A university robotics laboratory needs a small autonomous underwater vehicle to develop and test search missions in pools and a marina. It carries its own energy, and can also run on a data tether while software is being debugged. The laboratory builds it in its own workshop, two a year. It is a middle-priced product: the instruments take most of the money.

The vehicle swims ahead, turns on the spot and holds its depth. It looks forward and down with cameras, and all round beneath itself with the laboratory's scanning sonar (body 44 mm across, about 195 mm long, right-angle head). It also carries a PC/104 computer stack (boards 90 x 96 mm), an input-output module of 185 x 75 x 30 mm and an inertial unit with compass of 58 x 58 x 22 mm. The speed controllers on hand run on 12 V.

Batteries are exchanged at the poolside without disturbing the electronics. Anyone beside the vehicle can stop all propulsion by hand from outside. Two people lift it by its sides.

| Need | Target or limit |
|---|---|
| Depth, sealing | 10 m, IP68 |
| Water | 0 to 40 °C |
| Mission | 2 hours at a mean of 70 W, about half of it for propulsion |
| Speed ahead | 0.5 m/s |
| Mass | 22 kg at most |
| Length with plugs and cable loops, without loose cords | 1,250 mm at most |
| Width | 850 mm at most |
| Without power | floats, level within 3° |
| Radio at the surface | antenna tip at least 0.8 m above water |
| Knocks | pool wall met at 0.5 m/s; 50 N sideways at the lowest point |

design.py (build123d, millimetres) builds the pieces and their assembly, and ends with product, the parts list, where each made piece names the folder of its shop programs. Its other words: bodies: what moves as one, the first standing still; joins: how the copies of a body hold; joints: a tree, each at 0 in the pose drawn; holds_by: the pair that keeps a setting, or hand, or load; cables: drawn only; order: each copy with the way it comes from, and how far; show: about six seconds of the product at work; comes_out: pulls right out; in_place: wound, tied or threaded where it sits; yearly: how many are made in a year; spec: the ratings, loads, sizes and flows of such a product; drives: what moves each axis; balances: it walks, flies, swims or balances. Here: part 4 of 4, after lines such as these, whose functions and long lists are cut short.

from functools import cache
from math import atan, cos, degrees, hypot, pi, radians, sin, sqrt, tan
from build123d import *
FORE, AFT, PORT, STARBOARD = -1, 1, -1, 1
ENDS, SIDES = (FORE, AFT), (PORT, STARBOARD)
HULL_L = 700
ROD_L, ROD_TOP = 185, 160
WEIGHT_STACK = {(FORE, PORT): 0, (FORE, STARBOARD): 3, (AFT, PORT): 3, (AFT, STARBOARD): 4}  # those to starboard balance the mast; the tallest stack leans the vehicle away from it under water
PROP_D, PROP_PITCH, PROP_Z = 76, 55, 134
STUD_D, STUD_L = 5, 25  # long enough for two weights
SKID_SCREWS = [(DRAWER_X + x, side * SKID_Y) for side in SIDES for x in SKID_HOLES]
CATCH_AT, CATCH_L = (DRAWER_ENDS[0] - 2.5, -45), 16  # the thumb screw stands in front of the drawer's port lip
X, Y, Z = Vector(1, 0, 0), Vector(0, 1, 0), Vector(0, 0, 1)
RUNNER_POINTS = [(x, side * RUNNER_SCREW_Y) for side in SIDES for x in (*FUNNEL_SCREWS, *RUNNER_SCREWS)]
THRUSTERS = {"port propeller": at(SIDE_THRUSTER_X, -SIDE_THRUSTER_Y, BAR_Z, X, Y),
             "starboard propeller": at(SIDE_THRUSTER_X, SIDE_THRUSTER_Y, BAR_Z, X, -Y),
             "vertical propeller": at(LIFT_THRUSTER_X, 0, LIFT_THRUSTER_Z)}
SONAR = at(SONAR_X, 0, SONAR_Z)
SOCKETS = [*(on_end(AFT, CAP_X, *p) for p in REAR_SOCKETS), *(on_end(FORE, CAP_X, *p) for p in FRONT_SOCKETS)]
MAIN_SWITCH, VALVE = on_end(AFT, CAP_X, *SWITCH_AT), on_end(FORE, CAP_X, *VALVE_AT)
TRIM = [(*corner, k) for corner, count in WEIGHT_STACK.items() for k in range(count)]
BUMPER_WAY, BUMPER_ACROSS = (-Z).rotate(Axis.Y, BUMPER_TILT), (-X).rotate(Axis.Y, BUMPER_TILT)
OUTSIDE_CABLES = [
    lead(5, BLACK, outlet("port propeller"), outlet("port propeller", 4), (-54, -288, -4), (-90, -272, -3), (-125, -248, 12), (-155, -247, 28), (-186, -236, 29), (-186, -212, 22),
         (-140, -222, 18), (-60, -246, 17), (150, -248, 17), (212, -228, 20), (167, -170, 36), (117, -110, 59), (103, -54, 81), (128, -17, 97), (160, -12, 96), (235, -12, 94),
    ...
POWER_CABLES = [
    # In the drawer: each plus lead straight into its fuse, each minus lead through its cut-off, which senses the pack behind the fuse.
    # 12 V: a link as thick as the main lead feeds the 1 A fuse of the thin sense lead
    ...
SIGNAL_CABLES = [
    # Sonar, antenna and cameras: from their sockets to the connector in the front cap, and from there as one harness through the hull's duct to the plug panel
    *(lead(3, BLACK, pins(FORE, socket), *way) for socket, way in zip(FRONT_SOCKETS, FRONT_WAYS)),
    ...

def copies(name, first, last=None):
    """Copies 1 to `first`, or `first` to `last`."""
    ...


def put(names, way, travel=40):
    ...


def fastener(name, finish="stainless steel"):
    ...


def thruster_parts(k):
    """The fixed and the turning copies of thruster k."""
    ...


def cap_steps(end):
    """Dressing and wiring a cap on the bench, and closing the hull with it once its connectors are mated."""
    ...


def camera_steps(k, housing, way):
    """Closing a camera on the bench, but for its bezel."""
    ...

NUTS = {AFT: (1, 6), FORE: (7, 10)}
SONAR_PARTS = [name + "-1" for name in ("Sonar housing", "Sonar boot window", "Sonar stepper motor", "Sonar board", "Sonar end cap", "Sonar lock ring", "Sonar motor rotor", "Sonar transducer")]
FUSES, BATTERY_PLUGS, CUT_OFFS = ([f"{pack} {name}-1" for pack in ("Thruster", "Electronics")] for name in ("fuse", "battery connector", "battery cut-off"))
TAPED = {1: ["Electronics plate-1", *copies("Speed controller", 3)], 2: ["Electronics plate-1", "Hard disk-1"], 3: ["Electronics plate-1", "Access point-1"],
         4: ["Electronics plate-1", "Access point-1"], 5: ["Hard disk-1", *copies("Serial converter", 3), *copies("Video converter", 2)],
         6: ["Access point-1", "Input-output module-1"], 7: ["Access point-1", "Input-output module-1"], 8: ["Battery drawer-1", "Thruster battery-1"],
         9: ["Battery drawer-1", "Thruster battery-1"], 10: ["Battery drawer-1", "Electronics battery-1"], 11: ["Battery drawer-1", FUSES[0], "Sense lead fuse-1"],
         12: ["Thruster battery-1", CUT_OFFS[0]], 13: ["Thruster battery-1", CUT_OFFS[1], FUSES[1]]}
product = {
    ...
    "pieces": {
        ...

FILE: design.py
        "Fan screw": fastener("ISO7380 M3x20"),
        "Plate stop screw": fastener("ISO4762 M3x6"),
        "Short screw": fastener("ISO7380 M4x8"),  # with a locking patch
        "Saddle screw": fastener("ISO7380 M4x10"),  # with a locking patch
        "Bracket screw": fastener("ISO7380 M4x14", "blackened steel"),
        "Foot screw": fastener("ISO7380 M4x16"),  # set in locking sealant, which fills the blind hole
        "Sonar clamp screw": fastener("ISO7380 M4x25", "blackened steel"),
        "Holder screw": fastener("ISO7380 M4x35"),
        "Boom screw": fastener("ISO7380 M4x45"),
        "Saddle clamp screw": fastener("ISO7380 M4x25"),  # drawn up to 150 N each, which grips the camera with 250 N
        "Bar screw": fastener("ISO7380 M6x35", "blackened steel"),
        "Keel bolt": fastener("ISO4017 M4x16"),
        "Weight stud": fastener(f"STUD M{STUD_D}x{STUD_L}"),
        "Ring bolt": fastener("ISO4017 M6x35", "blackened steel"),  # tightened to 2.3 N m, which holds a ring with 1,400 N along the tube
        "Fork bolt": fastener("ISO4017 M6x30", "blackened steel"),
        "Trim rod": fastener(f"ROD M6x{ROD_L}"),
        "Mast stud": fastener("ROD M6x40"),  # set with thread lock
        "Lock nut": fastener("ISO10511 M4"),
        "Frame lock nut": fastener("ISO7040 M6"),
        "Rod nut": fastener("ISO4032 M6"),
        "Wing nut": fastener("DIN315 M5"),
    },
    "bodies": {"hull": ["Hull tube-1"], **{name: thruster_parts(k)[1] for k, name in enumerate(THRUSTERS, 1)}, "sonar head": ["Sonar motor rotor-1", "Sonar transducer-1"],
               "main switch": ["Main switch knob-1"], "stop key": ["Stop switch key-1"]},
    "joins": [
        *([flange, "Hull tube-1", "weld"] for flange in copies("End flange", 2)),  # TIG butt weld all round
        *([f"Locating pin-{k}", f"End flange-{k}", "press"] for k in (1, 2)),
        *([rail, "Hull tube-1", "glue"] for rail in copies("Guide rail", 2)),  # epoxy
        *(["Foam tape-1", held, "glue"] for held in ("Hull duct-1", "Guide rail-1")),
        ["Duct lid-1", "Hull duct-1", "snap"],
        ["Plate duct-1", "Electronics plate-1", "glue"],
        ["Plug panel-1", "Electronics plate-1", "glue"],
        *([blob, held, "glue"] for end, cap in zip(ENDS, ("Front cap-1", "Rear cap-1"))
          for blob, nut in zip(copies("Potting", *NUTS[end]), copies("Socket nut", *NUTS[end])) for held in (cap, nut)),  # locks the nuts and backs up the gaskets
        *([stud, "Keel plate-1", "press"] for stud in copies("Weight stud", 2)),  # self-clinching
        *([ring, "Hull tube-1", "clamp"] for ring in copies("Half ring", 2)),  # two ring bolts draw each pair shut
        *([ring, "End flange-2", "clamp"] for ring in copies("Half ring", 3, 4)),
        *([band, "Hull tube-1", "clamp"] for band in copies("Band clamp", 2)),
        *([clamp, "Sonar housing-1", "clamp"] for clamp in copies("Sonar clamp", 2)),
        ["Camera saddle-1", "Front camera housing-1", "clamp"],
        *([probe, "Hull tube-1", "glue"] for probe in copies("Water probe", 2)),
        ["Saddle insert-1", "Camera saddle-1", "press"],  # knurled, and pressed in hot
        ["Funnel insert-1", "Port drawer funnel-1", "press"],
        ["Camera module-1", "Front camera housing-1", "glue"],  # three dabs of silicone
        ["Camera module-2", "Down camera housing-1", "glue"],
        *([f"Hook-and-loop tape-{k}", held, "glue"] for k, both in TAPED.items() for held in both),  # the tape's backs are glued; its two halves hook together and part by hand
    ],
    "joints": [*({"name": name, "type": "hinge", "on": "hull", "moves": name, "at": list((place * Pos(0, 0, PROP_Z)).position), "axis": list(place.z_axis.direction)}
                 for name, place in THRUSTERS.items()),
               {"name": "sonar head", "type": "hinge", "on": "hull", "moves": "sonar head", "at": list(SONAR.position), "axis": list(Z)},
               {"name": "main switch", "type": "hinge", "on": "hull", "moves": "main switch", "at": list(MAIN_SWITCH.position), "axis": list(X), "range": [0, 90],
                "holds_by": ["Main switch knob-1", "Main switch-1"]},
               {"name": "stop key", "type": "slide", "on": "hull", "moves": "stop key", "at": list(SOCKETS[4].position), "axis": list(X), "range": [0, 10], "comes_out": True,
                "holds_by": ["Stop switch key-1", "Stop switch detent ring-1"]}],
    # A thruster's motor has 0.033 N m/A and 1.5 ohm. Rated is what it bears for good, 4 A, less friction; peak is its stall on 12 V, 8 A;
    #   speed is what it reaches on 12 V against its propeller, where it takes 2 A (24 W in, 15 W out) and pushes with about 10 N.
    "drives": [*({"joint": name, "by": [f"Thruster motor stator-{k}", f"Thruster motor rotor-{k}"], "rated": 0.12, "peak": 0.25, "speed": 15500} for k, name in enumerate(THRUSTERS, 1)),
               {"joint": "sonar head", "by": ["Sonar stepper motor-1", "Sonar motor rotor-1"], "rated": 0.02, "peak": 0.03, "speed": 90}],
    # 12 V, 8 Ah: thruster battery > 25 A fuse and cut-off > battery connector (30 A) > relay board (sealed 30 A relay, a 4 A fuse for each drive) > three speed controllers
    #   > thruster connector and rear sockets (13 A) > thrusters. All three take 6 A at full speed and 24 A for the moment of a start; a fouled one opens its fuse in seconds.
    #   The cut-off's sense lead has a 1 A fuse of its own.
    #   The stop switch and the main switch's second pole lie in the relay's coil circuit: either cuts all three drives, until the key is put back or the knob turned on.
    # 24 V, 4 Ah: electronics battery > 3 A fuse and cut-off > battery connector > sensor connector > main switch > power supply board (1.35 A),
    #   and on through the harness connector to the sonar (0.17 A): 2.1 hours on 80% of the charge. The packs are charged outside the hull.
    # 5 V, 4.8 A from the power supply board: computer, fan, disk, access point, and through the harness connector the cameras;
    #   by USB the input-output module, converters, inertial unit and pressure sensor.
    # Signals: pulses of 1 to 2 ms from the input-output module to each speed controller; sonar, inertial unit and pressure sensor to the serial converters;
    #   cameras to the video converters; antenna to the access point; access point and tether to the computer's network ports.
    # Watch: the relay board divides the thruster rail and the 24 V rail by 11, and pulls the water probes up to 5 V; the input-output module reads all three.
    #   The computer ends the mission and surfaces at 11 V, at 22.5 V, or when 20 cm3 of water wet a probe: well before a cut-off opens or the buoyancy is gone.
    # Compass: no magnet lies near it, and the motor and main switch pairs are twisted with a lay of 25; ahead of the plug panel each is drawn as one
    # Heat: the fan holds the sink 23 K over the hull's air, and stirs that air along the wall, 12 K over the water: 75 and 52 C at the worst.
    # Every lead of a cap ends in a connector behind that cap. Each connector is drawn as its mated pair
    # Beyond the two boards each power cable is a pair with its return, and is drawn as one; the USB, network and pulse plugs aren't drawn
    "cables": [*OUTSIDE_CABLES, *POWER_CABLES, *SIGNAL_CABLES],
    "order": [
        {"put": ["Hull tube-1"]}, put("End flange-1", -X), put("End flange-2", X), put("Locating pin-1", -X), put("Locating pin-2", X),
        put(copies("Thread insert", 3), -X), put(copies("Thread insert", 4, 6), X),
        *({"put": [f"Guide rail-{k}"], "path": [list(-3 * side * Y), list(HULL_L * X)]} for k, side in enumerate(SIDES, 1)),
        {"group": "duct", "steps": [{"put": ["Hull duct-1"]}, put("Duct lid-1", Y), put("Foam tape-1", Z)]},  # the finished harness is laid in under the lid
        {"put": ["@duct"], "path": [list(8 * Y - 2 * Z), list(HULL_L * X)]},
        *({"put": [f"Water probe-{k}"], "path": [list(10 * Z), list(100 * end * X)]} for k, end in enumerate(ENDS, 1)),

        put(["Half ring-1", "Half ring-3"], -Z, 100), put(copies("Arm", 4), Z), put(["Half ring-2", "Half ring-4"], Z, 100),
        put(copies("Ring bolt", 4), Z), put(copies("Frame lock nut", 4), -Z), put(copies("Trim rod", 4), Z), put(copies("Frame lock nut", 5, 8), -Z), put(copies("Rod nut", 4), Z, 160),
        put(copies("Spacer", 2), Z), put(copies("Fork bolt", 2), -Y), put(copies("Frame lock nut", 13, 14), Y), put(copies("Bar sleeve", 4), Z),
        *(step for k, side, bar in ((1, PORT, "Port side bar-1"), (2, STARBOARD, "Starboard side bar-1")) for step in (
            {"group": f"side drive {k}", "steps": [{"put": [bar]}, put(sum(thruster_parts(k), []), side * Y), put(copies("Short screw", 2 * k + 3, 2 * k + 4), -side * Y)]},
            put(f"@side drive {k}", Z, 60))),
        put(copies("Bar screw", 4), Z), put(copies("Frame lock nut", 9, 12), -Z),

        {"group": "keel", "steps": [
            {"put": ["Keel plate-1"]}, put(copies("Weight stud", 2), Y), put(["Port keel rail-1", "Port thruster post-1"], -Y), put(["Starboard keel rail-1", "Starboard thruster post-1"], Y),
            put("Keel strip-1", -Y), put("Keel strip-2", Y), put(copies("Keel bolt", 9), -Y), put(copies("Lock nut", 9), Y),
            put("Sonar bracket-1", -Y), put(copies("Bracket screw", 6), -Y), put(copies("Lock nut", 10, 15), Y),
            put(sum(thruster_parts(3), []), -Y, 80), put(copies("Short screw", 9, 12), X, 10),
            {"group": "sonar", "steps": [{"put": SONAR_PARTS}, put("Sonar clamp-2", -X, 140), put("Sonar clamp-1", -X, 110)]},
            put("@sonar", -Z, 60), put(copies("Sonar clamp screw", 2), -Y), put(copies("Lock nut", 16, 17), Y),
            put("Keel weight-1", -Y), put(copies("Wing nut", 2), -Y), put(copies("Keel seat", 2), Z)]},
        put("@keel", -Z), {"put": copies("Band clamp", 2), "in_place": "threaded"},  # opened, and fed through the slots of the keel rails
        put(copies("Band lock", 2), -Y),  # each lock comes fixed to its band, whose free end is screwed into it

        {"group": "electronics", "steps": [
            {"put": ["Electronics plate-1"]}, {"group": "funnel", "steps": [{"put": ["Port drawer funnel-1"]}, put("Funnel insert-1", Z)]}, put("@funnel", -Z),
            put(["Starboard drawer funnel-1", "Port runner-1", "Starboard runner-1"], -Z), put(copies("Runner screw", len(RUNNER_POINTS)), -Z),
            put(["Plate duct-1", *copies("Plate stop screw", 2)], Z),
            {"group": "panel", "steps": [{"put": ["Plug panel-1"]}, put(["Harness connector-1", "Thruster connector-1", "Sensor connector-1"], X), put(copies("Panel screw", 6), X)]},
            put("@panel", Z),
            put(copies("Board spacer", 8), Z), put(["Power supply board-1", "Relay board-1"], Z), put(copies("Stack spacer", 4), Z),
            put(["Computer board-1", "Computer heat sink-1"], Z), put(copies("Small screw", 3, 10), Z), put(["Fan-1", "Fan rotor-1"], Z), put(copies("Fan screw", 4), Z),
            put(copies("Hook-and-loop tape", 4), Z), put([*copies("Speed controller", 3), "Hard disk-1", "Access point-1"], Z), put(copies("Hook-and-loop tape", 5, 7), Z),
            put([*copies("Serial converter", 3), *copies("Video converter", 2), "Input-output module-1"], Z)]},
        put("@electronics", X, HULL_L), *cap_steps(AFT),
        {"group": "batteries", "steps": [
            {"put": ["Battery drawer-1"]}, put(copies("Drawer skid", 2), -Z), put(copies("Skid screw", len(SKID_SCREWS)), Z, 70),
            put(copies("Hook-and-loop tape", 8, 11), Z, 70), put(BATTERY_PLUGS, X), put(copies("Small screw", 11, 14), -X),
            put(["Thruster battery-1", "Electronics battery-1", FUSES[0], "Sense lead fuse-1"], Z, 70), put(copies("Hook-and-loop tape", 12, 13), Z), put([*CUT_OFFS, FUSES[1]], Z)]},
        put("@batteries", -X, HULL_L), {"put": ["Drawer thumb screw-1"], "path": [list((CATCH_L + 1) * Z), list(-60 * X)]}, *cap_steps(FORE),

        put("Camera foot-1", -X), put(copies("Foot screw", 2), -X),
        camera_steps(1, "Front camera housing", -X), camera_steps(2, "Down camera housing", -Z),
        {"group": "boom", "steps": [{"put": ["Camera boom-1"]}, put("Camera holder-1", Y), put(copies("Holder screw", 2), -Y)]},
        put("@boom", -X, 60), put(copies("Boom screw", 2), -Z, 50), put(copies("Lock nut", 18, 19), Z, 15),  # tightened with the boom pushed home against the cap
        {"group": "saddle", "steps": [{"put": ["Camera saddle-1"]}, put("Saddle insert-1", -Y), put("@Front camera housing", -X, 120), put("Saddle screw-1", -Y),
                                      put(copies("Saddle clamp screw", 2), Z), put(copies("Lock nut", 22, 23), -Z)]},
        put("@saddle", -Z, 60), put(copies("Boom screw", 3, 4), -Y, 50), put(copies("Lock nut", 20, 21), Y), put("Camera collar-1", -X, 60), put("Set screw-1", -Z), put("Bezel-1", -X),
        put("@Down camera housing", -Z, 60), put("Holder set screw-1", Y), put("Bezel-2", -Z),
        put("Visor-1", Z), put(copies("Small screw", 2), Z), put("Bumper-1", -BUMPER_WAY, 110), put("Short screw-13", -Y), put("Short screw-14", Y),

        put([*copies("Thruster plug", 3), "Tether blank-1"], X, 15), put(["Stop switch-1", "Stop switch detent ring-1", "Stop switch key-1"], X, 15),
        *({"put": [plug], "path": [list(-8 * X), list(60 * way)]} for plug, way in (("Sonar plug-1", -Y), ("Antenna plug-1", Z), ("Camera plug-1", Z), ("Camera plug-2", -Z))),
        put("Mast stud-1", Z), put("Rod nut-9", -Z), put("Rod nut-10", Z), put("Mast-1", Z), put("Antenna-1", Z),
        *(put([f"Trim weight-{n}" for n, (_, _, k) in enumerate(TRIM, 1) if k == layer], Z, 160) for layer in range(max(WEIGHT_STACK.values()))), put(copies("Rod nut", 5, 8), Z, 140),
    ],
    "show": [{"move": {"vertical propeller": 1080, "sonar head": 120}, "seconds": 1.5, "steady": True},
             {"move": {"port propeller": 1800, "starboard propeller": 1800, "vertical propeller": 1800, "sonar head": 360}, "seconds": 3, "steady": True},
             {"move": {"port propeller": 2880, "starboard propeller": 720, "vertical propeller": 2160, "sonar head": 480}, "seconds": 1.5, "steady": True}],
    # The volts are the thrusters'; the electronics and the sonar run from the 24 V pack
    "spec": {"grams": 19400, "depth_m": 10, "ip": 68, "volts": 12, "watts": 70, "run_hours": 2, "use": "outdoor, wet", "celsius": [0, 40]},
}
